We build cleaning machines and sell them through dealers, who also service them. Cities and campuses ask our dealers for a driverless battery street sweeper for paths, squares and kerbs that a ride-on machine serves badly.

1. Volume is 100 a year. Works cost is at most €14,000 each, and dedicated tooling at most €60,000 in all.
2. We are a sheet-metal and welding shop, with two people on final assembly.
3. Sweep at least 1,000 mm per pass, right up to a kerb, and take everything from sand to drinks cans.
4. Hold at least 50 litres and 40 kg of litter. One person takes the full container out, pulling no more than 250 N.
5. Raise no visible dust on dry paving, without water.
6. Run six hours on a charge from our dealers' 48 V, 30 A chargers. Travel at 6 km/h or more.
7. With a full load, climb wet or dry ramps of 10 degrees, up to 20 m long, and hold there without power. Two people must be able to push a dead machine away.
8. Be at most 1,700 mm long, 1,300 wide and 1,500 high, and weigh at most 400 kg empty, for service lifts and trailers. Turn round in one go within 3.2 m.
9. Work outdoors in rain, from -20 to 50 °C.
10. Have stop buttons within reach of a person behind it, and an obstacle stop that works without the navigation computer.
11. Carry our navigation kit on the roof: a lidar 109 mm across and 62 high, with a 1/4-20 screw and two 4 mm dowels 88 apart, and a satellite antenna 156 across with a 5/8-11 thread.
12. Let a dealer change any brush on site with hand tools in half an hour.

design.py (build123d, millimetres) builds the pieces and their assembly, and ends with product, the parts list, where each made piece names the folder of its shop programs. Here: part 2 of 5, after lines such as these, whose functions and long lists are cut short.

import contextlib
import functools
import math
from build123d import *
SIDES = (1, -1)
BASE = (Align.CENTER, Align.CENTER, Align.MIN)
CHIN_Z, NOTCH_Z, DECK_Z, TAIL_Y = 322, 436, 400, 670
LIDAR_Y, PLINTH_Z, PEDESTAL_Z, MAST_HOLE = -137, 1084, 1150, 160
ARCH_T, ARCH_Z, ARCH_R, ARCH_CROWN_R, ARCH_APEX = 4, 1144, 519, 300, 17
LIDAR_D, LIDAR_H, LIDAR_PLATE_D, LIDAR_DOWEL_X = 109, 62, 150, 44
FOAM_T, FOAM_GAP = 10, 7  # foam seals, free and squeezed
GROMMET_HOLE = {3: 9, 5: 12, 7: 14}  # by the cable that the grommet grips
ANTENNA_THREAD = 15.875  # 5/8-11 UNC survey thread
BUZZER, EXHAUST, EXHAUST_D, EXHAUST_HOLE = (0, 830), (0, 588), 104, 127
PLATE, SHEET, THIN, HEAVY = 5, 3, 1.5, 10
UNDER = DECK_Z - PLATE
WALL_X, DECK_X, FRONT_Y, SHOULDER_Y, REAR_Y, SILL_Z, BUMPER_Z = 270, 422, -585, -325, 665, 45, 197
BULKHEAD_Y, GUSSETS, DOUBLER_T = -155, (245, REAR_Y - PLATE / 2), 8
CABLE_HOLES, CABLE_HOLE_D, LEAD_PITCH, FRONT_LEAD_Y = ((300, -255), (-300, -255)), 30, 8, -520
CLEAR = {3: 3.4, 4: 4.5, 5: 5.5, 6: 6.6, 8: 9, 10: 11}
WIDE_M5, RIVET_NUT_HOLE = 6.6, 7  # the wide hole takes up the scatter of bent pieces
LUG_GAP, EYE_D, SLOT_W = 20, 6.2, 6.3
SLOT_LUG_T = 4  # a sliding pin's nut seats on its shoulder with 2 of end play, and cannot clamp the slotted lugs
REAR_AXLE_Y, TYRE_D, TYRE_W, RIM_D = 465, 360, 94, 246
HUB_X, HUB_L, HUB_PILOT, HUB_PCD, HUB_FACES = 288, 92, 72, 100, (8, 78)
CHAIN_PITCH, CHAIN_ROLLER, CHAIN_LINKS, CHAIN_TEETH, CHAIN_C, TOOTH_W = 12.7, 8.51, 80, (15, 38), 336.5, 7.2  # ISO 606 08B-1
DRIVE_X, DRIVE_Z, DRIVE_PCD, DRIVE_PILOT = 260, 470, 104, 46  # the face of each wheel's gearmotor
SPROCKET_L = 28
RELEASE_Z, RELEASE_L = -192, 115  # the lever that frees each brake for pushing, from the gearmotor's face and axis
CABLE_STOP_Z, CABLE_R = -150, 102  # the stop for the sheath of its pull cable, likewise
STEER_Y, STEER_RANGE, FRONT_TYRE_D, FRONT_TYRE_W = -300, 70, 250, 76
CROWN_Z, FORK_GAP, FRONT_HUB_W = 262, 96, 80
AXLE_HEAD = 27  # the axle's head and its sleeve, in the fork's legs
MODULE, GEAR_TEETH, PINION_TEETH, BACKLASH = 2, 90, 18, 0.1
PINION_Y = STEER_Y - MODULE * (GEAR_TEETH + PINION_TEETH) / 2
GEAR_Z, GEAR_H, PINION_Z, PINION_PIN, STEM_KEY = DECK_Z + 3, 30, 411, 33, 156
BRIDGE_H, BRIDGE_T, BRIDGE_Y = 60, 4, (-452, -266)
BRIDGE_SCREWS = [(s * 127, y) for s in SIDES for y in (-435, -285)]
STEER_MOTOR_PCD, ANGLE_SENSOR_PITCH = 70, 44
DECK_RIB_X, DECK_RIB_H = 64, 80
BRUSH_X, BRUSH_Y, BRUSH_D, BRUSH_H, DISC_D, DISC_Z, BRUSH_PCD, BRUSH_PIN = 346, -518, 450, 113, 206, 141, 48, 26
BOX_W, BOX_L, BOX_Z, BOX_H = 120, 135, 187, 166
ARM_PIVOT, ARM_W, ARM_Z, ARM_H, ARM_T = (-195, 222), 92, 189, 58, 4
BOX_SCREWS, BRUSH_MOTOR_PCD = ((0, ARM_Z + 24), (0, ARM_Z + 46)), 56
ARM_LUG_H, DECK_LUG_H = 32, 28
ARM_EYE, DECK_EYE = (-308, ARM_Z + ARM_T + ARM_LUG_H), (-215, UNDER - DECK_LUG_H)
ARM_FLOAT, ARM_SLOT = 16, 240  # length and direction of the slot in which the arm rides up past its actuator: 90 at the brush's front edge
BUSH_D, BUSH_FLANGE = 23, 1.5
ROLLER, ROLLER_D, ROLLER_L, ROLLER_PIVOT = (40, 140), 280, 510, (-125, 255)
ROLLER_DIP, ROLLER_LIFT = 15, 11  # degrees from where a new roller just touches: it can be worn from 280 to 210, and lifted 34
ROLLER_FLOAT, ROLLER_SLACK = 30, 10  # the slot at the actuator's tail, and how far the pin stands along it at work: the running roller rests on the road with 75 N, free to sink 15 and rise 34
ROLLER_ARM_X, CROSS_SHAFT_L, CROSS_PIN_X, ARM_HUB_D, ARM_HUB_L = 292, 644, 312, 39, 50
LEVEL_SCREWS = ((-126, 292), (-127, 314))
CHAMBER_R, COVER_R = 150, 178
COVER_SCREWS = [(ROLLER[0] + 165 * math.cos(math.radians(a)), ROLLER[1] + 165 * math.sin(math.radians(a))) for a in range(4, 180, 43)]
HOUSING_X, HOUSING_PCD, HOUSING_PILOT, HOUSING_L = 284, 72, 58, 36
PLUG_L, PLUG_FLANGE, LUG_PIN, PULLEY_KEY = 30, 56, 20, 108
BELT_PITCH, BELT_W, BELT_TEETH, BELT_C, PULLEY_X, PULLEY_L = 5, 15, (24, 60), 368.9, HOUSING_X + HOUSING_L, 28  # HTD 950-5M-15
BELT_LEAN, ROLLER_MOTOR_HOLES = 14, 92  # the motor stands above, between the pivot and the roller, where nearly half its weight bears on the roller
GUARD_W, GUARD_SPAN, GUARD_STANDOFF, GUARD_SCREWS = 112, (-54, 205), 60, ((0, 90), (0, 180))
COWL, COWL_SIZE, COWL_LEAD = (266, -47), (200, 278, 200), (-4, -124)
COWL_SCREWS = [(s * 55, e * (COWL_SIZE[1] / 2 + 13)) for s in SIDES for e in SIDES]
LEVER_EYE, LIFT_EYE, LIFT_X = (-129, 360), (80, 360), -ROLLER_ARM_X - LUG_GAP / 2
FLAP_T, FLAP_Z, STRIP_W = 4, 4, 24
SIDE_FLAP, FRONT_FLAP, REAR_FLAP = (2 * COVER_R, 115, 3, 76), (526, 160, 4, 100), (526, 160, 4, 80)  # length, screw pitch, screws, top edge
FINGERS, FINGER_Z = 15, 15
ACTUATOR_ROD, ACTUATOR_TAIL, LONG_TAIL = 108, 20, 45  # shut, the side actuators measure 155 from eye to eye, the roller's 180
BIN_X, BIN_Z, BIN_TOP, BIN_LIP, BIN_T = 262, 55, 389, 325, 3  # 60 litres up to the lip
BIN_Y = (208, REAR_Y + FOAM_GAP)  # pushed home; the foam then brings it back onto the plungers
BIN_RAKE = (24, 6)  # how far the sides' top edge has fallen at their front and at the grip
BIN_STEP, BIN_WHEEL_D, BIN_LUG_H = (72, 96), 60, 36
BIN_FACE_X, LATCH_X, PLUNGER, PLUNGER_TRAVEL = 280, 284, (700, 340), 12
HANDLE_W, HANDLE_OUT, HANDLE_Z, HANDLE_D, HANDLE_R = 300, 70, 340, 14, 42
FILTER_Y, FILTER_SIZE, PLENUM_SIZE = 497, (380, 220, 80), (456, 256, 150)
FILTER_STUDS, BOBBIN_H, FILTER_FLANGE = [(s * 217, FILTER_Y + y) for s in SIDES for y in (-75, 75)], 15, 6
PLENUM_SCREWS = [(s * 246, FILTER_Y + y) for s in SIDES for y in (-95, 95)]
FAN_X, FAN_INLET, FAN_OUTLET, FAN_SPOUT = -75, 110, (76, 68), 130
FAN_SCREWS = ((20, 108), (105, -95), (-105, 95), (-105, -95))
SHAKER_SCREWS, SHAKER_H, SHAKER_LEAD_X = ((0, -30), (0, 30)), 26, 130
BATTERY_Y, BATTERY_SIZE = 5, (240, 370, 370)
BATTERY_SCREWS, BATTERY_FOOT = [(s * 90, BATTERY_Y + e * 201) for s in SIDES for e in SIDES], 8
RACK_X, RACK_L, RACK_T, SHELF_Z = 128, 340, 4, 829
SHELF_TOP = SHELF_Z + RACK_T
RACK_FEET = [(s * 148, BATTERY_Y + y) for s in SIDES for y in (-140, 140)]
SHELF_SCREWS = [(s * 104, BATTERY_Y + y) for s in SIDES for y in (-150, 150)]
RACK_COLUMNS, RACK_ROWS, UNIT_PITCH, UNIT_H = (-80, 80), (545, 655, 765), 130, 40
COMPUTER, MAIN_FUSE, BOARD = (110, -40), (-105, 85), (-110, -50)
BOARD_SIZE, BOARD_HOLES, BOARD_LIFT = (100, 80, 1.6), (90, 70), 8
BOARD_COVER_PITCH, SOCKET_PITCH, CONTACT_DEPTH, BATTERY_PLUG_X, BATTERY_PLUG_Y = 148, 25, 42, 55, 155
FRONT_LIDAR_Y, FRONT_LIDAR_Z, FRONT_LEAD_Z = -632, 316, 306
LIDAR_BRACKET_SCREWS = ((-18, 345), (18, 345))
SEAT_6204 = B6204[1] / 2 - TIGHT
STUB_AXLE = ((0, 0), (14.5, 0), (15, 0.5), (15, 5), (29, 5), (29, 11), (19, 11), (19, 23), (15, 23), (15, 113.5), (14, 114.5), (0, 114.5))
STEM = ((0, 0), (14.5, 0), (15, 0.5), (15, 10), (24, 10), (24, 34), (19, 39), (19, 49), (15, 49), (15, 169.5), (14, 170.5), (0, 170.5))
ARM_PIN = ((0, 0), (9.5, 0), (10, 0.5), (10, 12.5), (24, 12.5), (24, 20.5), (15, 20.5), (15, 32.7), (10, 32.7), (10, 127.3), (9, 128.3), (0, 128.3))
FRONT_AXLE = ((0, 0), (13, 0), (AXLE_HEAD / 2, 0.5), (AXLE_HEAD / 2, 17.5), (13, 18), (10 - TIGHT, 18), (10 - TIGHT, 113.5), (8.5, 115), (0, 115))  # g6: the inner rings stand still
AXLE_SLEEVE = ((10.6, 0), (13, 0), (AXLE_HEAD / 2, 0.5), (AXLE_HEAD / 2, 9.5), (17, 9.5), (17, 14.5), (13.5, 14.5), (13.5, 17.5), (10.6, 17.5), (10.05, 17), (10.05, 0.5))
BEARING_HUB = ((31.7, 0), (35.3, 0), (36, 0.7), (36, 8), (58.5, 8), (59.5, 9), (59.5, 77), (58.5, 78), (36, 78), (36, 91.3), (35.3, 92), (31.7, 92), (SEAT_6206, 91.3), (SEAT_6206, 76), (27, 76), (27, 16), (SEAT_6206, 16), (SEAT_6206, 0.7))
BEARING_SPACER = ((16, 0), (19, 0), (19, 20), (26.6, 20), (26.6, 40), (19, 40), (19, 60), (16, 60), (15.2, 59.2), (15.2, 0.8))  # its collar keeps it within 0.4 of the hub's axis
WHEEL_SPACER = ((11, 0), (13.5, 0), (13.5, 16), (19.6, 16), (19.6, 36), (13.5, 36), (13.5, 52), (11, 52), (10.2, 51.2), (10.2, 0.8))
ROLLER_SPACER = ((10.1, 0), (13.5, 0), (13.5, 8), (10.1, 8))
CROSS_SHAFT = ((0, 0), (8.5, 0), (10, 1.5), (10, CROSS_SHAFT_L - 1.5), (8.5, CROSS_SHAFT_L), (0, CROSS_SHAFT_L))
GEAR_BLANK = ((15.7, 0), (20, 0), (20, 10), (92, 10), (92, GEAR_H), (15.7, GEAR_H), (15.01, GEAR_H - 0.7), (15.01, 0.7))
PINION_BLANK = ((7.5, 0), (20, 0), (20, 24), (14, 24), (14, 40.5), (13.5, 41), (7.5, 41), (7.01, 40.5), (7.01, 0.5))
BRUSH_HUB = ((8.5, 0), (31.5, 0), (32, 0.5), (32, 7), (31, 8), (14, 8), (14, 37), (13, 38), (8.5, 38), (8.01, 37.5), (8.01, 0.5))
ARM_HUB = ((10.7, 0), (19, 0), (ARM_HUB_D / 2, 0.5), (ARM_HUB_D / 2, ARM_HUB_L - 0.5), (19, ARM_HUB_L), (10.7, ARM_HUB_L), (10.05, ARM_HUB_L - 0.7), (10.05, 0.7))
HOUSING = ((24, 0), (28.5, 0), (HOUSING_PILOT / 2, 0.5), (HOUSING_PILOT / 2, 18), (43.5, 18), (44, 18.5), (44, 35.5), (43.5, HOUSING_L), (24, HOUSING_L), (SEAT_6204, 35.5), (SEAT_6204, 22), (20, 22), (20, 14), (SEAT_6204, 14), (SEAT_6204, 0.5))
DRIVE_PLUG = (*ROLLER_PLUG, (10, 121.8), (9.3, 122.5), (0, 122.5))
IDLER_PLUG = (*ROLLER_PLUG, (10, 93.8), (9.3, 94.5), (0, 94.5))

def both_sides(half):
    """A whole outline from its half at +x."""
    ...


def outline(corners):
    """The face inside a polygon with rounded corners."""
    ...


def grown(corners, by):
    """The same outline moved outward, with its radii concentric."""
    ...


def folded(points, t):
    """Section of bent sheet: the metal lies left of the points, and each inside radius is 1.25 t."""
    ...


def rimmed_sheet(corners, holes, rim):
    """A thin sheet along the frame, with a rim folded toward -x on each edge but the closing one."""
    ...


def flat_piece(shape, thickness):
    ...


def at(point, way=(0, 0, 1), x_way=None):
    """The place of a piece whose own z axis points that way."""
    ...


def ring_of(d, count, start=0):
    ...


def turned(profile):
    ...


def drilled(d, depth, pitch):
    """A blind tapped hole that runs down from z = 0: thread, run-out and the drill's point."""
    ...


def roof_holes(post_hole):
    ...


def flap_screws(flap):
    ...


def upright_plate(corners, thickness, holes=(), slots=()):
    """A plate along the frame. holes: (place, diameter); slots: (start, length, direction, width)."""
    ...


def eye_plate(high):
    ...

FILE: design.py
def make_lug():
    return eye_plate(DECK_LUG_H)


def make_bin_lug():
    return eye_plate(BIN_LUG_H)


def make_arm_lug():
    """The side arm hangs at the top of the slot."""
    return upright_plate(((-28, -ARM_LUG_H), (15, -ARM_LUG_H), (11, 11, 9), (-10, 11, 9)), SLOT_LUG_T, slots=[((0, 0), ARM_FLOAT, ARM_SLOT, SLOT_W)])


def make_float_lug():
    """The roller's weight pushes its actuator to the back of the slot."""
    top = UNDER - LIFT_EYE[1]
    return upright_plate(((-ROLLER_FLOAT - 11, top), (-ROLLER_FLOAT - 11, -11, 9), (11, -11, 9), (20, top)), SLOT_LUG_T, slots=[((0, 0), ROLLER_FLOAT, 180, SLOT_W)])


def make_stop_bracket():
    with BuildPart() as bracket:
        with BuildSketch():
            add(outline(((WALL_X - BRUSH_X, 18), (-12, -16, 8), (16, -16, 10), (16, 20, 10), (WALL_X - BRUSH_X, 75))))
            Circle(8 / 2, mode=Mode.SUBTRACT)  # M8
        extrude(amount=HEAVY / 2, both=True)
    return bracket.part


def make_steering_stop():
    return upright_plate(((0, CROWN_Z), (20, CROWN_Z, 5), (50, UNDER), (0, UNDER)), HEAVY)


def make_deck_rib():
    """Carries the steering head's load to bumper and bulkhead."""
    return upright_plate(((FRONT_Y, UNDER), (FRONT_Y, UNDER - DECK_RIB_H), (BULKHEAD_Y, UNDER - DECK_RIB_H), (BULKHEAD_Y, UNDER)), PLATE)


def make_pivot_plate():
    """Spreads a knock on the side brush from the arm's pin to deck and bulkhead."""
    top = UNDER - ARM_PIVOT[1]
    return upright_plate(((-55, -55, 20), (45, -55, 10), (45, 60, 30), (25, top), (-55, top)), DOUBLER_T, [((0, 0), 20.2)])


def tapped_shaft(profile, d, pitch):
    with BuildPart() as shaft:
        add(turned(profile))
        with Locations((0, 0, profile[-1][1])):
            add(drilled(d, 12 + d, pitch), mode=Mode.SUBTRACT)
    return shaft.part


def make_stub_axle():
    return tapped_shaft(STUB_AXLE, 12, 1.75)


def make_arm_pin():
    """Of tempered steel, it bears 1.6 kN sideways on the brush; it is bolted in, so that a bent one can be changed."""
    with BuildPart() as pin:
        add(tapped_shaft(ARM_PIN, 8, 1.25))
        with Locations(Rot(180, 0, 0)):
            add(drilled(12, 24, 1.75), mode=Mode.SUBTRACT)
    return pin.part


# ---------------------------------------------------------------- hubs and steering

def make_bearing_hub():
    """Both wheel hubs and the steering head: seats for two 6206, M8 on one face, M10 on the other."""
    with BuildPart() as hub:
        add(turned(BEARING_HUB))
        with Locations(at((0, 0, HUB_FACES[0]), (0, 0, -1))), PolarLocations(HUB_PCD / 2, 4, 45):
            add(drilled(8, 18, 1.25), mode=Mode.SUBTRACT)
        with Locations((0, 0, HUB_FACES[1])), PolarLocations(HUB_PCD / 2, 4):
            add(drilled(10, 24, 1.5), mode=Mode.SUBTRACT)
    return hub.part


def make_bearing_spacer():
    return turned(BEARING_SPACER)


def make_wheel_spacer():
    return turned(WHEEL_SPACER)


def make_axle_sleeve():
    return turned(AXLE_SLEEVE)


def make_axle_cap():
    """Bridges the leg's hole under the axle's bolt."""
    return make_ring(13, AXLE_HEAD + 13, HEAVY)


def make_steering_stem():
    with BuildPart() as stem:
        add(tapped_shaft(STEM, 12, 1.75))
        with BuildSketch(Plane.YZ.offset(11)), Locations((0, STEM_KEY)):
            SlotOverall(20, 8, rotation=90)  # DIN 6885 key 8 x 7
        extrude(amount=5, mode=Mode.SUBTRACT)
    return stem.part


def make_fork_crown():
    with BuildPart() as crown:
        with BuildSketch():
            add(outline(both_sides(((10, -92, 4), (10, -40, 5), (FORK_GAP / 2 + HEAVY, -40), (FORK_GAP / 2 + HEAVY, 40)))))
            Circle(30.2 / 2, mode=Mode.SUBTRACT)
        extrude(amount=HEAVY)
    return crown.part


def make_fork_leg():
    return upright_plate(both_sides(((26, -28, 24), (40, CROWN_Z - FRONT_TYRE_D / 2))), HEAVY, [((0, 0), AXLE_HEAD + 0.3)])


def make_front_axle():
    """Its bolt draws rings, spacer and sleeve against one leg; its head is free to slide in the other."""
    return tapped_shaft(FRONT_AXLE, 12, 1.75)


def involute_teeth(teeth):
    """A 20 degree spur gear with a tooth on +x."""
    pitch_r, angle = MODULE * teeth / 2, math.radians(20)
    base, root, tip = pitch_r * math.cos(angle), pitch_r - 1.25 * MODULE, pitch_r + MODULE + 0.1

    def point(r, tooth, hand):
        roll = math.acos(min(base / r, 1))
        half = (math.pi * MODULE / 2 - BACKLASH) / (2 * pitch_r) + math.tan(angle) - angle - math.tan(roll) + roll
        turn = tooth * 2 * math.pi / teeth + hand * half
        return Vector(r * math.cos(turn), r * math.sin(turn))

    start, edges = max(base, root), []
    for k in range(teeth):
        for hand in SIDES:
            edges.append(Edge.make_three_point_arc(*(point(r, k, hand) for r in (start, (start + tip) / 2, tip))))
            if base > root:
                edges.append(Edge.make_line(point(root, k, hand), point(base, k, hand)))
        edges += [Edge.make_line(point(tip, k, -1), point(tip, k, 1)), Edge.make_line(point(root, k, 1), point(root, k + 1, -1))]
    return Face(Wire.combine(edges)[0])


def make_steering_gear():
    with BuildPart() as gear:
        add(turned(GEAR_BLANK))
        with BuildSketch():
            add(involute_teeth(GEAR_TEETH))
            Rectangle(18.3, 8, align=(Align.MIN, Align.CENTER), mode=Mode.SUBTRACT)  # DIN 6885 keyway
        extrude(amount=GEAR_H, mode=Mode.INTERSECT)
    return gear.part


def make_steering_pinion():
    with BuildPart() as pinion:
        add(turned(PINION_BLANK))
        with BuildSketch():
            add(involute_teeth(PINION_TEETH))
        extrude(amount=50, mode=Mode.INTERSECT)
        with Locations(at((0, 0, PINION_PIN), (1, 0, 0))):
            Hole(5 / 2)
    return pinion.part


def make_steering_bridge():
    with BuildPart() as bridge:
        with BuildSketch(Plane.XZ.offset(-BRIDGE_Y[1])):
            add(folded(((-142, 0), (-101, 0), (-101, BRIDGE_H - BRIDGE_T), (101, BRIDGE_H - BRIDGE_T), (101, 0), (142, 0)), BRIDGE_T))
        extrude(amount=BRIDGE_Y[1] - BRIDGE_Y[0])
        with BuildSketch(Plane.YZ):  # keeps fingers from the mesh
            add(folded(((BRIDGE_Y[0] + 5, BRIDGE_H), (BRIDGE_Y[0] - 13, BRIDGE_H), (BRIDGE_Y[0] - 13, 3)), BRIDGE_T))
        extrude(amount=95, both=True)
        with BuildSketch():
            with Locations(*BRIDGE_SCREWS):
                SlotCenterToCenter(3, WIDE_M5, rotation=90)  # to set the mesh
            with Locations((0, PINION_Y)):
                Circle(50.3 / 2)
                with PolarLocations(STEER_MOTOR_PCD / 2, 4, 45):
                    Circle(CLEAR[5] / 2)
            with Locations((0, STEER_Y)):
                Circle(22.3 / 2)
                with GridLocations(ANGLE_SENSOR_PITCH, 0, 2, 1):
                    Circle(4 / 2)  # M4
        extrude(amount=BRIDGE_H, mode=Mode.SUBTRACT)
    return bridge.part


# ---------------------------------------------------------------- side brush units

def make_side_arm():
    nose, tail = FRONT_Y + THIN + 2.25 * ARM_T, ARM_PIVOT[0] + 24
    with BuildPart() as arm:
        with BuildSketch(Plane.XZ.offset(-tail)):
            add(folded(((-ARM_W / 2, ARM_H), (-ARM_W / 2, 0), (ARM_W / 2, 0), (ARM_W / 2, ARM_H)), ARM_T))
        extrude(amount=tail - nose - ARM_T)
        with BuildSketch(Plane.YZ):
            add(folded(((FRONT_Y + THIN, ARM_H), (FRONT_Y + THIN, 0), (nose + 2 * ARM_T, 0)), ARM_T))
        extrude(amount=30, both=True)
        with Locations(at((0, ARM_PIVOT[0], ARM_PIVOT[1] - ARM_Z), (1, 0, 0))):
            Hole(BUSH_D / 2)
        with Locations(at((0, ARM_EYE[0], ARM_EYE[1] - ARM_Z), (1, 0, 0))):
            Hole(16 / 2)  # reaches the actuator's pin and its nut
        with Locations((0, BRUSH_Y)):
            Hole(36.3 / 2)
            with PolarLocations(BRUSH_MOTOR_PCD / 2, 4, 45):
                Hole(CLEAR[5] / 2)
        with Locations(*(at((x, FRONT_Y, z - ARM_Z), (0, -1, 0)) for x, z in BOX_SCREWS)):
            Hole(RIVET_NUT_HOLE / 2, 10)
    return arm.part


def make_motor_box():
    with BuildPart() as box:
        with BuildSketch(Plane.YZ):
            add(folded(((BOX_L, BOX_H - 25), (BOX_L, BOX_H), (0, BOX_H), (0, 0)), THIN))
        extrude(amount=BOX_W / 2 - THIN, both=True)
        with Locations(*(at((x, 0, z - BOX_Z), (0, -1, 0)) for x, z in BOX_SCREWS)):
            Hole(CLEAR[5] / 2, 5)
    return box.part


def make_box_cheek():
    with BuildPart() as cheek:
        with BuildSketch(Plane.YZ):
            RectangleRounded(BOX_L, BOX_H, 2.25 * THIN, align=Align.MIN)
        extrude(amount=THIN / 2, both=True)
    return cheek.part


def make_brush_hub():
    with BuildPart() as hub:
        add(turned(BRUSH_HUB))
        with PolarLocations(BRUSH_PCD / 2, 3, 90):
            Hole(8 / 2)  # M8
        with Locations(at((0, 0, BRUSH_PIN), (1, 0, 0))):
            Hole(5 / 2)
    return hub.part


# ---------------------------------------------------------------- roller unit

def on_belt(across, along, *radius):
    """(y, z) of a point that is measured from the roller, along its belt and across it."""
    p = Vector(*ROLLER) + Vector(across, along).rotate(Axis.Z, BELT_LEAN)
    return (p.X, p.Y, *radius)


def roller_arm_holes(play):
    return [(ROLLER_PIVOT, ARM_HUB_D + play), (ROLLER, HOUSING_PILOT + 0.2), *(((ROLLER[0] + y, ROLLER[1] + z), 6) for y, z in ring_of(HOUSING_PCD, 4, 45))]


def make_drive_arm():
    half = GUARD_W / 2  # as wide as the belt guard, whose back it closes
    back = ((half, GUARD_SPAN[0], 4), (half, 290, 20), (62, 305, 12), (62, BELT_C + 66, 12))
    edge = [on_belt(*c) for c in ((-half, 20, 30), (-half, GUARD_SPAN[0], 4), *both_sides(back)[:-1], (-half, 190, 30))]
    tension = [(on_belt(s * ROLLER_MOTOR_HOLES / 2, BELT_C + e * ROLLER_MOTOR_HOLES / 2 - 7), 10, 90 + BELT_LEAN, CLEAR[8]) for s in SIDES for e in SIDES]
    return upright_plate(((-156, 288, 26), (-156, 232, 28), *edge), HEAVY, [*roller_arm_holes(0.2), (on_belt(0, BELT_C), 44), *((on_belt(*p), 5) for p in GUARD_SCREWS)], tension)


def make_lift_arm():
    """Stays on the cross shaft, clear of the chamber cover."""
    corners = ((-155, 225, 28), (-95, 225, 28), (-95, 270, 30), (-118, 372, 10), (-140, 372, 10), (-155, 270, 30))
    return upright_plate(corners, HEAVY, [(ROLLER_PIVOT, ARM_HUB_D + 0.2), (LEVER_EYE, EYE_D), *((p, 8) for p in LEVEL_SCREWS)])


def make_idler_arm():
    """Two bolts in slots level the roller; with them out, the arm comes off with its bearings and plug."""
    corners = ((-156, 228, 28), (5, 94, 40), (86, 94, 44), (86, 178, 44), (-100, 276, 25), (-111, 328, 10), (-143, 328, 10), (-156, 270, 30))
    return upright_plate(corners, HEAVY, roller_arm_holes(0.4), [((y - 2, z), 4, 0, CLEAR[8]) for y, z in LEVEL_SCREWS])


def make_arm_hub():
    with BuildPart() as hub:
        add(turned(ARM_HUB))
        with Locations(at((0, 0, ARM_HUB_L + CROSS_PIN_X - CROSS_SHAFT_L / 2), (1, 0, 0))):
            Hole(6 / 2)
    return hub.part


def make_cross_shaft():
    with BuildPart() as shaft:
        add(turned(CROSS_SHAFT))
        with Locations(*(at((0, 0, CROSS_SHAFT_L / 2 + s * CROSS_PIN_X), (1, 0, 0)) for s in SIDES)):
            Hole(6 / 2)
    return shaft.part


def make_bearing_housing():
    with BuildPart() as housing:
        add(turned(HOUSING))
        with PolarLocations(HOUSING_PCD / 2, 4, 45):
            Hole(CLEAR[6] / 2)
    return housing.part


def make_roller_spacer():
    return turned(ROLLER_SPACER)


def make_idler_plug():
    return tapped_shaft(IDLER_PLUG, 8, 1.25)


def make_drive_plug():
    with BuildPart() as plug:
        add(tapped_shaft(DRIVE_PLUG, 8, 1.25))
        with Locations(at((0, 0, LUG_PIN), (1, 0, 0))):
            Hole(8 / 2)
        with BuildSketch(Plane.YZ.offset(6.5)), Locations((0, PULLEY_KEY)):
            SlotOverall(20, 6, rotation=90)  # DIN 6885 key 6 x 6
        extrude(amount=5, mode=Mode.SUBTRACT)
    return plug.part


def make_chamber_cover():
    reach = Vector(*ROLLER) - Vector(*ROLLER_PIVOT)
    with BuildPart() as cover:
        with BuildSketch(Plane.YZ):
            with Locations(ROLLER):
                Circle(COVER_R)
                Rectangle(2 * COVER_R, COVER_R, align=(Align.CENTER, Align.MAX))
            split(bisect_by=Plane.XZ.offset(-SILL_Z), keep=Keep.BOTTOM)
            with BuildLine(mode=Mode.PRIVATE):
                swing = CenterArc(ROLLER_PIVOT, reach.length, math.degrees(math.atan2(reach.Y, reach.X)) - ROLLER_DIP, ROLLER_DIP + ROLLER_LIFT)
            SlotArc(swing, 34, mode=Mode.SUBTRACT)
            with Locations(ROLLER):
                Circle(PLUG_FLANGE / 2 + 1.5, mode=Mode.SUBTRACT)  # lets the idler plug out
            with Locations(ROLLER_PIVOT):
                Circle(35, mode=Mode.SUBTRACT)  # passes the lift arm
            with Locations(*COVER_SCREWS):
                Circle(CLEAR[5] / 2, mode=Mode.SUBTRACT)
            with Locations((ROLLER[0], 0)), Locations(*flap_screws(SIDE_FLAP)):
                Circle(RIVET_NUT_HOLE / 2, mode=Mode.SUBTRACT)
        extrude(amount=SHEET / 2, both=True)
    return cover.part


def make_belt_guard():
    """Covers the roller pulley and its nips; it ends short of the deck, to swing with the arm."""
    corners = [(s * GUARD_W / 2, z) for s, z in zip((-1, -1, 1, 1), (*GUARD_SPAN[::-1], *GUARD_SPAN))]
    return rimmed_sheet(corners, [(p, CLEAR[5]) for p in GUARD_SCREWS], GUARD_STANDOFF - 2)


def make_motor_cowl():
    """The roller's motor swings inside it, so that the slot for its arm is shut off from the electrics."""
    y, high = COWL_SIZE[1] / 2 - THIN, COWL_SIZE[2] - THIN
    with BuildPart() as cowl:
        with BuildSketch(Plane.YZ):
            add(folded(((-y - 23, 0), (-y, 0), (-y, high), (y, high), (y, 0), (y + 23, 0)), THIN))
        extrude(amount=COWL_SIZE[0] / 2 - THIN, both=True)
        with Locations(*COWL_SCREWS):
            Hole(WIDE_M5 / 2)
        with Locations(COWL_LEAD):
            Hole(GROMMET_HOLE[7] / 2)
    return cowl.part


def make_cowl_cheek():
    return upright_plate(both_sides(((COWL_SIZE[1] / 2, 0), (COWL_SIZE[1] / 2, COWL_SIZE[2], 2.25 * THIN))), THIN)


def flap_outline(flap, low, wear=0):
    """A flap or its clamp strip; slots let a flap down by what it wears."""
    with BuildSketch() as layer:
        add(outline(both_sides(((flap[0] / 2, low, 3), (flap[0] / 2, flap[3], 3)))))
        with Locations(*((x, z + wear / 2) for x, z in flap_screws(flap))):
            if wear:
                SlotCenterToCenter(wear, CLEAR[5], rotation=90, mode=Mode.SUBTRACT)
            else:
                Circle(CLEAR[5] / 2, mode=Mode.SUBTRACT)
    return layer.sketch


def make_side_flap():
    return flat_piece(flap_outline(SIDE_FLAP, FLAP_Z, 5), FLAP_T)


def make_front_flap():
    """Thin, and slit into fingers that a cup or can pushes aside."""
    length, low = FRONT_FLAP[0], FRONT_FLAP[3] - STRIP_W
    with BuildSketch() as fingers:
        add(flap_outline(FRONT_FLAP, FINGER_Z))
        with GridLocations(length / FINGERS, 0, FINGERS - 1, 1):
            SlotOverall(2 * low, 2, rotation=90, mode=Mode.SUBTRACT)
    return flat_piece(fingers.sketch, THIN)


def make_rear_flap():
    """Trails on the road, and keeps what the roller drops within its reach."""
    return flat_piece(flap_outline(REAR_FLAP, 0.5, 5), FLAP_T)


def make_side_strip():
    return flat_piece(flap_outline(SIDE_FLAP, SIDE_FLAP[3] - STRIP_W), SHEET)


def make_cross_strip():
    return flat_piece(flap_outline(FRONT_FLAP, FRONT_FLAP[3] - STRIP_W), SHEET)


# ---------------------------------------------------------------- bin and filter box

def make_bin_tray():
    """Front wall and floor, with a step over each pair of wheels."""
    (front, back), (step, z) = BIN_Y, BIN_STEP
    with BuildPart() as tray:
        with BuildSketch(Plane.YZ):
            add(folded(((front, BIN_LIP), (front, z), (front + step, z), (front + step, BIN_Z), (back - step, BIN_Z), (back - step, z), (back, z)), BIN_T))
        extrude(amount=BIN_X - BIN_T, both=True)
    return tray.part


def make_bin_side():
    """Its sloping toe lifts the bin off its wheels onto the rails, and its heel stops on their ends. The slot is a grip for tipping.
    Its top edge falls toward the front, so that the half-drawn bin tilts onto its rear wheels and does not wedge under the deck."""
    front, back = BIN_Y
    grip = (front + back) / 2 - 45
    corners = ((front, BIN_TOP - BIN_RAKE[0], 8), (front, 90, 8), (front + 82, BIN_Z, 30), (REAR_Y, BIN_Z), (REAR_Y, SILL_Z), (back, SILL_Z), (back, BIN_TOP), (grip, BIN_TOP - BIN_RAKE[1]))
    return upright_plate(corners, BIN_T, slots=[((grip, 346), 90, 0, 34)])


def make_bin_catch():
    """With the bin pushed home, the plunger's pin has 0.5 of play in front, 1.5 behind and 3 up and down."""
    reach = BIN_Y[1] + SHEET - PLUNGER[0]
    return upright_plate(((reach, -24), (15, -17, 10), (15, 17, 10), (reach, 24)), PLATE, slots=[((0.5, -2), 4, 90, 10)])


def make_bin_face():
    with BuildPart() as face:
        with BuildSketch(Plane.XZ):
            add(outline(both_sides(((BIN_FACE_X, SILL_Z, 8), (BIN_FACE_X, DECK_Z - 1, 8)))))
            with Locations((0, HANDLE_Z)), GridLocations(HANDLE_W, 0, 2, 1):
                Circle(HANDLE_D / 2 + 0.15, mode=Mode.SUBTRACT)
        extrude(amount=-SHEET)
    return face.part


def make_bin_gasket():
    with BuildPart() as gasket:
        with BuildSketch(Plane.XZ):
            add(outline(both_sides(((BIN_X + 1, BIN_TOP + 1, 2), (BIN_X + 1, SILL_Z), (WALL_X + 6, SILL_Z, 4), (WALL_X + 6, DECK_Z - 1, 4)))))
        extrude(amount=FOAM_T)
    return gasket.part


def make_bin_handle():
    with BuildPart() as handle:
        with BuildLine():
            FilletPolyline((-HANDLE_W / 2, 0), (-HANDLE_W / 2, HANDLE_OUT), (HANDLE_W / 2, HANDLE_OUT), (HANDLE_W / 2, 0), radius=HANDLE_R)
        with BuildSketch(Plane.XZ), Locations((-HANDLE_W / 2, 0)):
            Circle(HANDLE_D / 2)
        sweep()
    return handle.part


def make_filter_box():  # its corner seams are welded shut before coating
    x, y, h = PLENUM_SIZE[0] / 2, PLENUM_SIZE[1] / 2, PLENUM_SIZE[2]
    corner = 2.25 * SHEET + 0.5
    with BuildPart() as box:
        with BuildSketch(Plane.XZ):
            add(folded(((-x - 30, 0), (SHEET - x, 0), (SHEET - x, h - SHEET), (x - SHEET, h - SHEET), (x - SHEET, 0), (x + 30, 0)), SHEET))
        extrude(amount=y - corner, both=True)
        with BuildSketch(Plane.YZ):
            add(folded(((y, FOAM_GAP), (y, h), (-y, h), (-y, FOAM_GAP)), SHEET))
        extrude(amount=x - corner, both=True)
        with Locations((0, 0, FOAM_GAP)), GridLocations(0, 2 * y - SHEET, 1, 2):  # the walls reach on to close the corners
            Box(2 * (x - SHEET) - 1, SHEET, h - corner - SHEET - FOAM_GAP, align=BASE)
        with Locations((0, 0, corner + SHEET)), GridLocations(2 * x - SHEET, 0, 2, 1):
            Box(SHEET, 2 * (y - SHEET) - 1, h - 2 * (corner + SHEET), align=BASE)
        with Locations(*((sx, sy - FILTER_Y) for sx, sy in PLENUM_SCREWS)):
            Hole(WIDE_M5 / 2)
        with Locations((SHAKER_LEAD_X, 0)):
            Hole(GROMMET_HOLE[5] / 2)
        with Locations((FAN_X, 0)):
            Hole(FAN_INLET / 2)
            with Locations(*FAN_SCREWS):
                Hole(RIVET_NUT_HOLE / 2)
    return box.part


def make_filter_box_seal():
    """Lies under a long wall of the box, whose feet are screwed hard onto the deck."""
    with BuildPart() as seal:
        Box(PLENUM_SIZE[0], 10, FOAM_T, align=BASE)
    return seal.part


# ---------------------------------------------------------------- equipment rack

def make_rack_side():
    high = SHELF_Z - DECK_Z
    with BuildPart() as side:
        with BuildSketch(Plane.XZ):
            add(folded(((RACK_X - 34, high - RACK_T), (RACK_X - RACK_T, high - RACK_T), (RACK_X - RACK_T, 0), (RACK_X + 32, 0)), RACK_T))
        extrude(amount=RACK_L / 2, both=True)
        with Locations(*((x, y - BATTERY_Y) for x, y in RACK_FEET if x > 0)):
            Hole(WIDE_M5 / 2)
        with Locations(*((x, y - BATTERY_Y) for x, y in SHELF_SCREWS if x > 0)):
            Hole(4 / 2)  # M4
        with BuildSketch(Plane.YZ.offset(RACK_X)):
            with Locations(*((y, z - DECK_Z) for y in RACK_COLUMNS for z in RACK_ROWS)), GridLocations(UNIT_PITCH, 0, 2, 1):
                Circle(4 / 2)  # M4
        extrude(amount=-RACK_T, mode=Mode.SUBTRACT)
    return side.part


def make_shelf():
    with BuildPart() as shelf:
        with BuildSketch():
            with Locations((0, BATTERY_Y)):
                RectangleRounded(400, RACK_L, 12)
            with Locations((0, BATTERY_Y + RACK_L / 2)):
                RectangleRounded(170, 100, 15, mode=Mode.SUBTRACT)  # battery leads
            with Locations(*SHELF_SCREWS):
                Circle(5.2 / 2, mode=Mode.SUBTRACT)
            for place, pitch in ((COMPUTER, UNIT_PITCH), (MAIN_FUSE, UNIT_PITCH), (BOARD, BOARD_COVER_PITCH)):
                with Locations(place), GridLocations(pitch, 0, 2, 1):
                    Circle(4 / 2, mode=Mode.SUBTRACT)  # M4
            with Locations(BOARD), GridLocations(*BOARD_HOLES, 2, 2):
                Circle(3 / 2, mode=Mode.SUBTRACT)  # M3
        extrude(amount=RACK_T)
    return shelf.part


MAST_L = PEDESTAL_Z - ARCH_T - PLATE - SHELF_TOP


def make_mast():
    with BuildPart() as mast:
        with BuildSketch():
            RectangleRounded(30, 30, 4)
            RectangleRounded(26, 26, 2, mode=Mode.SUBTRACT)
        extrude(amount=MAST_L)
    return mast.part


def make_mast_plate():
    with BuildPart() as plate:
        with BuildSketch():
            Circle(LIDAR_PLATE_D / 2 - 1)
            Circle(4, mode=Mode.SUBTRACT)  # vents the mast
            add(roof_holes(4), mode=Mode.SUBTRACT)  # M4
        extrude(amount=PLATE)
    return plate.part


def make_controller_board():
    with BuildPart() as board:
        Box(*BOARD_SIZE, align=BASE)
        with GridLocations(*BOARD_HOLES, 2, 2):
            Hole(3.2 / 2)
    return board.part


def make_board_cover():
    with BuildPart() as cover:
        with BuildSketch(Plane.XZ):
            add(folded(((-83, 0), (-60, 0), (-60, 48), (60, 48), (60, 0), (83, 0)), THIN))
        extrude(amount=BOARD_SIZE[1] / 2 - 14, both=True)
        with GridLocations(BOARD_COVER_PITCH, 0, 2, 1):
            Hole(5.2 / 2)
    return cover.part


def make_lidar_bracket():
    with BuildPart() as bracket:
        with BuildSketch(Plane.YZ):
            add(folded(((FRONT_LIDAR_Y - FRONT_Y - 17, 0), (0, 0), (0, 42)), SHEET))
        extrude(amount=30, both=True)
        with Locations((0, FRONT_LIDAR_Y - FRONT_Y + PLATE)), GridLocations(36, 0, 2, 1):
            Hole(CLEAR[4] / 2)
        with Locations(*(at((x, 0, z - FRONT_LIDAR_Z), (0, 1, 0)) for x, z in LIDAR_BRACKET_SCREWS)):
            Hole(CLEAR[5] / 2)
    return bracket.part


# ---------------------------------------------------------------- standard parts

HEADS = {"ISO4762": {3: (5.5, 3, 2.5), 4: (7, 4, 3), 5: (8.5, 5, 4), 6: (10, 6, 5), 8: (13, 8, 6)},  # head across, high; key
         "ISO7380": {5: (9.5, 2.75, 3), 6: (10.5, 3.3, 4), 6.35: (11, 3.3, 4)},
         "ISO4017": {8: (13, 5.3, 0), 10: (16, 6.4, 0), 12: (18, 7.5, 0)}}


def make_screw(standard, d, length):
    across, high, key = HEADS[standard][d]
    with BuildPart() as screw:
        add(turned(((0, 0), (d / 2, 0), (d / 2, 0.5 - length), (d / 2 - 0.5, -length), (0, -length))))
        if standard == "ISO4017":
            add(make_nut(0, across, high))
        else:
            shoulder = (across / 2, high - 0.4) if standard == "ISO4762" else (across / 2, 0.4 * high)
            add(turned(((0, 0), (across / 2, 0), shoulder, (across / 2 - 0.4 if standard == "ISO4762" else 0.26 * across, high), (0, high))))
            with BuildSketch(Plane.XY.offset(high)):
                RegularPolygon(key / 2, 6, major_radius=False)
            extrude(amount=-0.55 * high, mode=Mode.SUBTRACT)
    return screw.part


def make_nut(d, across, high):
    with BuildPart() as nut:
        with BuildSketch():
            RegularPolygon(across / 2, 6, major_radius=False)
            if d:
                Circle(d / 2, mode=Mode.SUBTRACT)
        extrude(amount=high)
    return nut.part

def make_ring(bore, outside, high):
    with BuildPart() as ring:
        with BuildSketch():
            Circle(outside / 2)
            if bore:
                Circle(bore / 2, mode=Mode.SUBTRACT)
        extrude(amount=high)
    return ring.part


def bearing_ring(seat, shoulder, width, play=0):
    """One ring from its seat to the ball track; the balls count with the outer ring."""
    r = shoulder / 2 + play
    return turned(((seat / 2, 0), (r, 0), (r, width / 2 - 3), (r - 3, width / 2, 3), (r, width / 2 + 3), (r, width), (seat / 2, width)))


def make_inner_ring(bearing):
    return bearing_ring(bearing[0], bearing[3], bearing[2])


def make_outer_ring(bearing):
    return bearing_ring(bearing[1], bearing[3], bearing[2], 0.1)


def make_spring_pin(d, length):
    return turned(((0.3 * d, -length / 2), (d / 2 - 0.4, -length / 2), (d / 2, 1 - length / 2), (d / 2, length / 2 - 1), (d / 2 - 0.4, length / 2), (0.3 * d, length / 2)))


def make_key(wide, high, length):
    with BuildPart() as key:
        with BuildSketch(Plane.YZ):
            SlotOverall(length, wide, rotation=90)
        extrude(amount=high)
    return key.part


def make_bush():
    return turned(((10.04, BUSH_FLANGE), (15, BUSH_FLANGE), (15, 0), (BUSH_D / 2 + 0.02, 0), (BUSH_D / 2 + 0.02, -5), (11, -5.5), (10.04, -5.5)))


def make_shoulder_screw():
    with BuildPart() as screw:
        add(turned(((0, 4.5), (5, 4.5), (5, 0), (3, 0), (3, -30), (2.5, -30), (2.5, -39.5), (0, -39.5))))
        with BuildSketch(Plane.XY.offset(4.5)):
            RegularPolygon(1.5, 6, major_radius=False)
        extrude(amount=-2.5, mode=Mode.SUBTRACT)
    return screw.part


def make_countersunk_screw():
    with BuildPart() as screw:
        add(turned(((0, 0), (4.48, 0), (2, -2.48), (2, -9.6), (1.6, -10), (0, -10))))  # ISO 10642 M4 x 10
        with BuildSketch():
            RegularPolygon(1.25, 6, major_radius=False)
        extrude(amount=-1.5, mode=Mode.SUBTRACT)
    return screw.part


def make_rivet_nut():  # without its knurl and the bulge that setting raises behind the sheet
    """Its thread begins behind the plain sleeve."""
    return turned(((2.8, 0), (RIVET_NUT_HOLE / 2, 0), (RIVET_NUT_HOLE / 2, -12), (2.5, -12), (2.5, -5), (2.8, -5)))


def make_wing_nut():
    with BuildPart() as nut:
        with BuildSketch(Plane.XZ):
            add(outline(both_sides(((4, 1), (13, 5, 2), (13, 12, 3), (7, 12, 2), (4, 5)))))
        extrude(amount=1.25, both=True)
        Cone(5.5, 4.5, 6.5, align=BASE)
        Hole(5 / 2)
    return nut.part


def make_bobbin():
    return turned(((0, 5), (2.5, 5), (2.5, 0), (7.5, 0), (7.5, -BOBBIN_H), (2.5, -BOBBIN_H), (2.5, -BOBBIN_H - 15), (0, -BOBBIN_H - 15)))


def make_tie_rod():
    return turned(((0, 0), (2, 0), (2, -145), (0, -145)))


def make_board_standoff():
    with BuildPart() as standoff:
        add(make_nut(0, 5.5, BOARD_LIFT))
        Cylinder(1.5, 10)
        with Locations((0, 0, BOARD_LIFT)):
            Hole(1.5, 6)
    return standoff.part


def make_deck_grommet():
    """Grips the three leads of one side."""
    r = CABLE_HOLE_D / 2
    with BuildPart() as grommet:
        add(turned(((0, -2), (r, -2), (r + 1.3, -0.5), (r + 1.3, 0), (r, 0), (r, PLATE), (r + 3, PLATE), (r + 3, PLATE + 2), (0, PLATE + 2))))
        for y, d in ((-LEAD_PITCH, 5), (0, 3), (LEAD_PITCH, 5)):
            with Locations((0, y)):
                Hole(d / 2)
    return grommet.part


def make_grommet(cable):
    r = GROMMET_HOLE[cable] / 2
    return turned(((cable / 2, 2), (r + 2.5, 2), (r + 2.5, 0), (r + 0.2, 0), (r + 0.2, -4.5), (r - 1, -7), (cable / 2, -7)))


def make_cable_clip(high):
    """A tie loop on a stand-off, whose barbed foot is pushed through the deck."""
    with BuildPart() as clip:
        add(turned(((0, -9), (2, -9), (3.5, -5.5), (3.5, -PLATE), (2.9, -PLATE), (2.9, 0), (8, 0), (8, 1.5), (3, 2), (3, high - 9.5), (0, high - 9.5))))
        with BuildSketch(Plane.XZ), Locations((0, high)):
            Circle(10.5)
            Circle(9, mode=Mode.SUBTRACT)
        extrude(amount=3.5, both=True)
    return clip.part


def make_standoff(length):
    with BuildPart() as standoff:
        add(make_nut(0, 10, length))
        Cylinder(2.5, 14)
        with Locations((0, 0, length)):
            Hole(2.5, 10)
    return standoff.part


def make_arch_pad():
    """Drawn as it is squeezed between the arch and the roof."""
    with BuildPart() as pad:
        with Locations((0, 0, -3)):
            add(make_ring(5.2, 14, 9.8))
        split(bisect_by=Plane.XY.rotated((0, 12.5, 0)))
        Cylinder(3.5, 3, align=(Align.CENTER, Align.CENTER, Align.MAX), mode=Mode.SUBTRACT)
    return pad.part


def make_antenna_bolt():
    with BuildPart() as bolt:
        add(turned(((5, 3), (20, 3), (20, 0), (ANTENNA_THREAD / 2, 0), (ANTENNA_THREAD / 2, -125), (5, -125))))
        add(make_nut(10, 24, 12))
    return bolt.part


def make_plunger_body():
    with BuildPart() as body:
        add(make_nut(8.1, 17, 7))
        with Locations((0, 0, -20)):
            add(make_ring(8.1, 16, 20))
    return body.part


def make_plunger_pin():
    return turned(((0, -20 - PLUNGER_TRAVEL), (3, -20 - PLUNGER_TRAVEL), (4, -18 - PLUNGER_TRAVEL), (4, 7.3), (8, 7.3), (8, 22), (15, 26), (15, 34, 4), (0, 34)))


# ---------------------------------------------------------------- bought wheels, brushes and drives

def rim_rib(r):
    """The rib round a rim that keeps its tyre on."""
    return (r, 12), (r + 5, 10), (r + 5, -10), (r, -12)


def tyre(d, width, rim, lugs):
    """A solid tyre with staggered cross grooves."""
    with BuildPart() as rubber:
        add(turned(((rim / 2, 7 - width / 2), (rim / 2 + 22, -width / 2, 30), (d / 2, 3 - width / 2, 18), (d / 2, width / 2 - 3, 18), (rim / 2 + 22, width / 2, 30), (rim / 2, width / 2 - 7), *rim_rib(rim / 2))))
        for side in SIDES:
            with BuildSketch(Plane.XY.offset(side * 7)), PolarLocations(d / 2, lugs, side * 90 / lugs):
                Rectangle(16, 11)
            extrude(amount=side * width / 2, mode=Mode.SUBTRACT)
    return rubber.part


def make_rear_tyre():
    return tyre(TYRE_D, TYRE_W, RIM_D, 30)


def make_front_tyre():
    return tyre(FRONT_TYRE_D, FRONT_TYRE_W, 150, 22)


def make_rear_rim():
    r = RIM_D / 2
    with BuildPart() as rim:
        add(turned(((HUB_PILOT / 2 + 0.15, 0), (r - 24, 0), (r - 20, -26), (r - 6, -30), (r - 4, -42), (r, -42), *rim_rib(r)[::-1], (r, 41), (r - 5, 41, 2), (r - 8, 28, 4), (r - 22, 25, 5), (r - 27, 4, 6), (HUB_PILOT / 2 + 0.15, 4))))
        with PolarLocations(HUB_PCD / 2, 4):
            Hole(CLEAR[10] / 2)
        with PolarLocations(75, 4, 45):
            Hole(9)
    return rim.part


def make_front_rim():
    half = ((20, 26), (SEAT_6204, 26), (SEAT_6204, FRONT_HUB_W / 2), (30, FRONT_HUB_W / 2), (30, 3), (68, 3), (71, 32), (75, 32))
    return turned((*half, *rim_rib(half[-1][0]), *((r, -z) for r, z in reversed(half))))


def make_bin_wheel():
    r, half = BIN_WHEEL_D / 2, LUG_GAP / 2 - 0.5
    side = ((EYE_D / 2, half), (8, half), (9, 4), (r - 11, 4), (r - 10, half - 1), (r, half - 1, 3))
    return turned((*side, *((c[0], -c[1], *c[2:]) for c in reversed(side))))


def make_brush_disc():
    with BuildPart() as disc:
        add(turned(((9, 0), (DISC_D / 2 - 2, 0, 7), (DISC_D / 2, -20), (60, -20), (56, -10), (9, -10))))
        with PolarLocations(BRUSH_PCD / 2, 3, 90):
            Hole(CLEAR[8] / 2)
    return disc.part


def make_brush_bristles():
    def tufts(r, z, depth):
        return Wire.make_polygon([(x * (1 - k % 2 * depth / r), y * (1 - k % 2 * depth / r), z) for k, (x, y) in enumerate(ring_of(2 * r, 168))])

    top = DISC_D / 2 - 2
    with BuildPart() as bristles:
        add(Solid.make_loft([tufts(r, z, 0.04 * r) for r, z in ((BRUSH_D / 2 - 8, -BRUSH_H), (BRUSH_D / 2, 12 - BRUSH_H), (top, -20))], ruled=True))
        add(turned(((0, -20), (68, -20), (160, -BRUSH_H), (0, -BRUSH_H))), mode=Mode.SUBTRACT)
    return bristles.part


def make_roller_brush():
    """A tufted tube with eight rows in a V, and slots for the drive lugs."""
    with BuildSketch() as rows:
        Circle(35)
        with PolarLocations(0, 8):
            Polygon((30, -3), (ROLLER_D / 2 - 0.5, -10), (ROLLER_D / 2 - 0.5, 10), (30, 3), align=None)
    with BuildPart() as roller:
        add(Solid.extrude_linear_with_rotation(rows.face(), (0, 0, 0), (0, 0, ROLLER_L / 2), 25))
        mirror(about=Plane.XY)
        Hole(25)
        with Locations(*((0, 0, s * ROLLER_L / 2) for s in SIDES)):
            Box(76, 8.4, 32, mode=Mode.SUBTRACT)
    return roller.part


def sprocket_teeth(teeth):
    """ISO 606 teeth with a gap on +x."""
    p, seat = CHAIN_PITCH / 2 / math.sin(math.pi / teeth), 0.505 * CHAIN_ROLLER + 0.05
    with BuildPart() as wheel:
        with BuildSketch():
            Circle(p + 2.6)
            with PolarLocations(p, teeth):
                Circle(seat, mode=Mode.SUBTRACT)
                Polygon((-1.8, -3.9), (4, -6.8), (4, 6.8), (-1.8, 3.9), align=None, mode=Mode.SUBTRACT)
        extrude(amount=TOOTH_W / 2, both=True)
    return wheel.part


def keyed_bore():
    with BuildSketch() as bore:
        Circle(10.01)
        Rectangle(12.8, 6, align=(Align.MIN, Align.CENTER))
    return bore.sketch


def make_drive_sprocket():
    with BuildPart() as sprocket:
        add(sprocket_teeth(CHAIN_TEETH[0]))
        with Locations((0, 0, TOOTH_W / 2 - SPROCKET_L)):
            Cylinder(22.5, SPROCKET_L, align=BASE)
        extrude(keyed_bore(), amount=SPROCKET_L, both=True, mode=Mode.SUBTRACT)
    return sprocket.part


def make_wheel_sprocket():
    with BuildPart() as sprocket:
        add(sprocket_teeth(CHAIN_TEETH[1]))
        Hole(HUB_PILOT / 2 + 0.05)
        with PolarLocations(HUB_PCD / 2, 4, 45):
            Hole(CLEAR[8] / 2)
    return sprocket.part


def chain_pins():
    """The pins of the chain, round the drive sprocket at the origin and the wheel sprocket on +x."""
    (n1, n2), pins = CHAIN_TEETH, []
    r1, r2 = (CHAIN_PITCH / 2 / math.sin(math.pi / n) for n in CHAIN_TEETH)
    a = math.asin((r1 - r2) / CHAIN_C)
    run, wrap = CHAIN_C * math.cos(a) / CHAIN_PITCH, n2 * (0.5 - a / math.pi)
    for s in range(CHAIN_LINKS):
        if s < run:
            pins.append(Vector(s * CHAIN_PITCH, r1).rotate(Axis.Z, -math.degrees(a)))
        elif s < run + wrap:
            pins.append(Vector(CHAIN_C, 0) + Vector(0, r2).rotate(Axis.Z, -math.degrees(a) - (s - run) * 360 / n2))
        elif s < 2 * run + wrap:
            pins.append(Vector(CHAIN_C, 0) - Vector((s - run - wrap) * CHAIN_PITCH, r2).rotate(Axis.Z, math.degrees(a)))
        else:
            pins.append(Vector(0, -r1).rotate(Axis.Z, math.degrees(a) - (s - 2 * run - wrap) * 360 / n1))
    return pins


def make_chain():
    pins = chain_pins()
    links = [Location((p + q) / 2, (0, 0, math.degrees(math.atan2(q.Y - p.Y, q.X - p.X)))) for p, q in zip(pins, pins[1:] + pins[:1])]
    rims = []
    for side in SIDES:  # waisted plates, inner and outer ones as one band
        waists = [(link * Pos(0, side * 4.2)).position for link in links]
        crowns = [p + ((waists[k - 1] + waists[k]) / 2 - (links[k - 1].position + links[k].position) / 2).normalized() * 5.9 for k, p in enumerate(pins)]
        rims.append(Wire([Edge.make_three_point_arc(waists[k - 1], crowns[k], waists[k]) for k in range(CHAIN_LINKS)]))
    with BuildPart() as chain:
        with BuildSketch(Plane.XY.offset(3.9), Plane.XY.offset(-7.2)):
            add(Face(rims[0], rims[1:]))
        extrude(amount=3.3)
        with Locations(*pins):
            Cylinder(CHAIN_ROLLER / 2, 15.5)
    return chain.part


def pulley(teeth, flanged):
    r = teeth * BELT_PITCH / (2 * math.pi) - 0.57
    with BuildPart() as wheel:
        add(turned(((0, 0), (14, 0), (14, 8), (r, 8), (r, PULLEY_L), (0, PULLEY_L))))
        with BuildSketch(Plane.XY.offset(8)), PolarLocations(r - 0.6, teeth):
            Circle(1.55)
        extrude(amount=PULLEY_L - 8, mode=Mode.SUBTRACT)
        if flanged:
            with Locations((0, 0, 8), (0, 0, PULLEY_L - 1.5)):
                Cylinder(r + 3, 1.5, align=BASE)
        extrude(keyed_bore(), amount=PULLEY_L, mode=Mode.SUBTRACT)
    return wheel.part


def make_motor_pulley():
    return pulley(BELT_TEETH[0], flanged=True)


def make_roller_pulley():
    """It has no flanges, so the slackened belt slides on from the side."""
    return pulley(BELT_TEETH[1], flanged=False)


def make_belt():
    with BuildPart() as belt:  # its teeth are left off
        with BuildSketch():
            for out, mode in ((1.2, Mode.ADD), (-0.57, Mode.SUBTRACT)):
                r1, r2 = (n * BELT_PITCH / (2 * math.pi) + out for n in BELT_TEETH)
                a = math.asin((r1 - r2) / BELT_C)
                p, q = (r1 * math.sin(a), r1 * math.cos(a)), (BELT_C + r2 * math.sin(a), r2 * math.cos(a))
                with BuildLine():
                    Line(p, q)
                    ThreePointArc(q, (BELT_C + r2, 0), (q[0], -q[1]))
                    Line((q[0], -q[1]), (p[0], -p[1]))
                    ThreePointArc((p[0], -p[1]), (-r1, 0), p)
                make_face(mode=mode)
        extrude(amount=BELT_W / 2, both=True)
    return belt.part


def make_keyed_shaft(length):
    """A motor's output: a keyed end of 20 above a shoulder at z = 0, tapped M8."""
    with BuildPart() as shaft:
        add(turned(((0, -length), (12.5, -length), (12.5, 0), (10, 0), (10, 27), (9.5, 27.5), (4, 27.5), (4, 6), (0, 6))))
        with Locations((6.5, 0, 14)):
            add(make_key(6, 6, 20))
    return shaft.part


def make_wheel_motor():
    """Flange, planetary gearbox, motor, brake and encoder in a row."""
    with BuildPart() as motor:
        add(turned(((12.55, 4), (DRIVE_PILOT / 2 - 0.5, 4), (DRIVE_PILOT / 2, 3.5), (DRIVE_PILOT / 2, 0), (66, 0), (66, -12), (42, -12), (42, -72), (46, -72), (46, -182),
                    (43, -182), (43, -220, 4), (25, -220), (25, -235, 3), (0, -235), (0, -52.2), (12.55, -52.2))))
        with Locations(at((0, 0, RELEASE_Z), (-1, 0, 0))):  # hand release, pulled by a cable from the tail
            add(turned(((0, 0), (4, 0), (4, RELEASE_L - 25), (8, RELEASE_L - 25), (8, RELEASE_L, 5), (0, RELEASE_L))))
        with Locations(at((0, 0, CABLE_STOP_Z), (-1, 0, 0))):  # holds the cable's sheath
            Cylinder(5, RELEASE_L, align=BASE)
        with Locations((-CABLE_R, 0, (RELEASE_Z + CABLE_STOP_Z) / 2)):  # the cable's bare wire
            Cylinder(1, CABLE_STOP_Z - RELEASE_Z)
        with PolarLocations(DRIVE_PCD / 2, 4):
            Hole(8 / 2, 12)
    return motor.part


def make_roller_motor():
    with BuildPart() as motor:
        with BuildSketch():
            RectangleRounded(110, 110, 8)
        extrude(amount=-14)
        with BuildSketch():
            RectangleRounded(106, 106, 28)
        extrude(amount=-120)
        Hole(12.55, 60.2)
        with GridLocations(ROLLER_MOTOR_HOLES, ROLLER_MOTOR_HOLES, 2, 2):
            Hole(8 / 2, 14)
    return motor.part


def gearmotor(profile, pcd):
    with BuildPart() as motor:
        add(turned(profile))
        with PolarLocations(pcd / 2, 4, 45):
            Cylinder(5 / 2, 11, align=BASE, mode=Mode.SUBTRACT)
    return motor.part


def make_brush_motor():
    return gearmotor(((8.05, -3), (18, -3), (18, 0), (36, 0), (36, 52), (34, 54), (34, 132), (36, 134), (36, 146, 4), (0, 146), (0, 30.2), (8.05, 30.2)), BRUSH_MOTOR_PCD)


def make_steering_motor():
    return gearmotor(((7.05, -3), (25, -3), (25, 0), (41, 0), (41, 14), (31, 14), (31, 72), (34, 72), (34, 160), (27, 162), (27, 185, 4), (0, 185), (0, 30.2), (7.05, 30.2)), STEER_MOTOR_PCD)


def make_pinned_shaft(d, length, pin):
    """A gearmotor's output, which hangs from its face at z = 0 and has a cross hole."""
    with BuildPart() as shaft:
        add(turned(((0, 30), (d / 2, 30), (d / 2, 0.7 - length), (d / 2 - 0.7, -length), (0, -length))))
        with Locations(at((0, 0, -pin), (1, 0, 0))):
            Hole(5 / 2)
    return shaft.part


def make_actuator(tail, turn):
    """The gearbox begins that far from the rear eye, and is turned that far about the rod."""
    with BuildPart() as housing:
        with BuildSketch(Plane.XY.offset(tail)), PolarLocations(19, 1, 180 + turn):
            SlotCenterToCenter(38, 40)  # gearbox
        extrude(amount=26)
        fillet(housing.edges().filter_by(GeomType.CIRCLE), 2.5)
        with BuildSketch(Plane.XZ):
            add(outline(both_sides(((10, -10, 9), (10, tail + 1)))))
            Circle(EYE_D / 2, mode=Mode.SUBTRACT)
        extrude(amount=LUG_GAP / 2 - 0.5, both=True)
        with Locations((0, 0, tail + 26)):
            add(make_ring(19.2, 32, 84))
            with PolarLocations(38, 1, 180 + turn):
                Cylinder(17, 56, align=BASE)  # motor
    return housing.part


def make_actuator_rod():
    with BuildPart() as rod:
        add(turned(((0, -ACTUATOR_ROD), (9.5, -ACTUATOR_ROD), (9.5, 8), (7.5, 10), (0, 10))))
        with Locations(Rot(90, 0, 0)):
            Hole(EYE_D / 2)
    return rod.part


def make_filter():
    wide, deep, high = FILTER_SIZE
    with BuildPart() as cartridge:
        Box(wide + 80, deep + 36, FILTER_FLANGE, align=BASE)
        Box(wide, deep, high, align=BASE)
        Box(wide - 12, deep - 12, high, align=BASE, mode=Mode.SUBTRACT)
        folds = [((k / 32 - 0.5) * (wide - 8), 6 + k % 2 * (high - 22)) for k in range(33)]
        with BuildSketch(Plane.XZ):
            add(outline(folds + [(x, z + 8) for x, z in reversed(folds)]))
        extrude(amount=deep / 2 - 4, both=True)
        with Locations((0, 0, high - 10)):
            Box(44, deep, 10, align=BASE)  # bar for the shaker, bonded to the pleats
        with Locations(*((x, y, high) for x, y in SHAKER_SCREWS)):
            Hole(4 / 2, 8)
        with Locations(*((x, y - FILTER_Y) for x, y in FILTER_STUDS)):
            Hole(WIDE_M5 / 2)
    return cartridge.part


def make_filter_gasket():
    """With the soft mounts, it keeps the hanging filter's own frequency well under the shaker's; drawn as it is squeezed, from 24 to 15."""
    with BuildSketch() as ring:
        RectangleRounded(FILTER_SIZE[0] + 32, FILTER_SIZE[1] + 32, 16)
        RectangleRounded(FILTER_SIZE[0] + 12, FILTER_SIZE[1] + 12, 6, mode=Mode.SUBTRACT)
    return flat_piece(ring.sketch, BOBBIN_H + 0.5)


def make_shaker_motor():
    with BuildPart() as motor:
        Box(36, 74, 4, align=BASE)
        Box(36, 24, 14, align=BASE)
        with Locations(*SHAKER_SCREWS):
            Hole(CLEAR[4] / 2)
        with Locations(at((0, 0, SHAKER_H), (1, 0, 0))):
            Cylinder(21, 76)
            Hole(3.05)
    return motor.part


def make_shaker_rotor():
    with BuildPart() as rotor:
        Cylinder(3, 98)
        with Locations((8, 0, 44.3), (8, 0, -44.3)):
            Cylinder(16, 12)  # eccentric weights: 120 N, or nearly 5 g on the hanging filter
    return rotor.part


def make_fan_housing():
    scroll = ((115, FAN_SPOUT), (35, FAN_SPOUT), (35, 100, 4), (-108, 100, 98), (-108, -112, 105), (115, -112, 112))
    with BuildPart() as fan:
        with BuildSketch():
            RectangleRounded(236, 228, 12)
            with Locations(*FAN_SCREWS):
                Circle(CLEAR[5] / 2, mode=Mode.SUBTRACT)
        extrude(amount=4)
        extrude(outline(scroll), amount=74)
        with BuildSketch(Plane.XY.offset(4)):
            add(outline(grown(scroll, -2)))
            with Locations((EXHAUST[0] - FAN_X, FAN_SPOUT)):
                Rectangle(FAN_OUTLET[0], 10)
        extrude(amount=FAN_OUTLET[1], mode=Mode.SUBTRACT)
        Hole(FAN_INLET / 2, 5)
        add(turned(((0, 74), (52, 74), (52, 82), (45, 82), (45, 170, 6), (0, 170))))  # motor
        Hole(6.05, 120.2)
    return fan.part


def make_fan_impeller():
    with BuildPart() as impeller:
        with BuildSketch(Plane.XY.offset(9)), PolarLocations(70, 12):
            Rectangle(44, 2, rotation=40)
        extrude(amount=56)
        add(turned(((0, 65), (90, 65), (90, 68), (6, 68), (6, 120), (0, 120))))
        with Locations((0, 0, 7)):
            add(make_ring(FAN_INLET, 180, 2))
    return impeller.part


# ---------------------------------------------------------------- bought electrics and sensors

def make_battery():
    with BuildPart() as battery:
        with Locations((0, BATTERY_Y)):
            Box(*BATTERY_SIZE, align=BASE)
        fillet(battery.edges().filter_by(Axis.Z), 10)
        with Locations((0, BATTERY_PLUG_Y, BATTERY_SIZE[2])), GridLocations(BATTERY_PLUG_X, 0, 3, 1):
            Cylinder(10, 14, align=BASE)  # plugs: plus, charge with data, minus
        with BuildSketch(Plane.XZ.offset(100 - BATTERY_Y), Plane.XZ.offset(-100 - BATTERY_Y)), Locations((0, BATTERY_SIZE[2])):  # handles
            RectangleRounded(130, 76, 16)
            RectangleRounded(110, 56, 6, mode=Mode.SUBTRACT)
        extrude(amount=8, both=True)
        with BuildSketch(), Locations(*BATTERY_SCREWS):  # feet
            RectangleRounded(36, 40, 3)
            Circle(CLEAR[8] / 2, mode=Mode.SUBTRACT)
        extrude(amount=BATTERY_FOOT)
    return battery.part


def make_unit(wide, fins=0):
    """A cased electrical unit on a plate with two ears, its sockets in a row on its face."""
    with BuildPart() as unit:
        with BuildSketch():
            RectangleRounded(UNIT_PITCH + 14, wide, 5)
            with GridLocations(UNIT_PITCH, 0, 2, 1):
                Circle(CLEAR[4] / 2, mode=Mode.SUBTRACT)
        extrude(amount=6)
        Box(UNIT_PITCH - 20, wide, UNIT_H - 6, align=BASE)
        if fins:
            with Locations((0, 0, UNIT_H - 6)), GridLocations(100 / fins, wide - 24, fins, 2):
                Box(50 / fins, 24, 20, mode=Mode.SUBTRACT)
        with GridLocations(SOCKET_PITCH, 0, 4, 1):
            Box(20, 18, UNIT_H, align=BASE)
    return unit.part


def make_steering_encoder():
    with BuildPart() as encoder:
        with BuildSketch():
            SlotCenterToCenter(ANGLE_SENSOR_PITCH, 14)
            with GridLocations(ANGLE_SENSOR_PITCH, 0, 2, 1):
                Circle(CLEAR[4] / 2, mode=Mode.SUBTRACT)
        extrude(amount=5)
        add(turned(((0, -11), (11, -11), (11, 0), (15, 0), (15, 18, 2), (0, 18))))
    return encoder.part


def make_lidar_base():
    with BuildPart() as base:
        Cylinder(LIDAR_D / 2, 10, align=BASE)
        with Locations((0, LIDAR_D / 2)):
            Box(20, 34, 10, align=BASE)  # cable outlet
        with GridLocations(2 * LIDAR_DOWEL_X, 0, 2, 1):
            Cylinder(2, 7)
        Hole(6.35 / 2, 9)  # 1/4-20 UNC
    return base.part


def make_lidar_window():
    return make_ring(0, LIDAR_D - 2, LIDAR_H - 22)


def make_lidar_cap():
    return turned(((0, 0), (LIDAR_D / 2, 0), (LIDAR_D / 2, 12, 4), (0, 12)))


def make_front_lidar():
    with BuildPart() as base:
        Box(50, 50, 20, align=BASE)
        fillet(base.edges().filter_by(Axis.Z), 6)
        with GridLocations(36, 0, 2, 1):
            Hole(4 / 2, 9)
    return base.part


def make_front_lidar_window():
    return make_ring(0, 42, 30)


def make_front_lidar_cap():
    return turned(((0, 0), (22, 0), (22, 13, 4), (0, 13)))
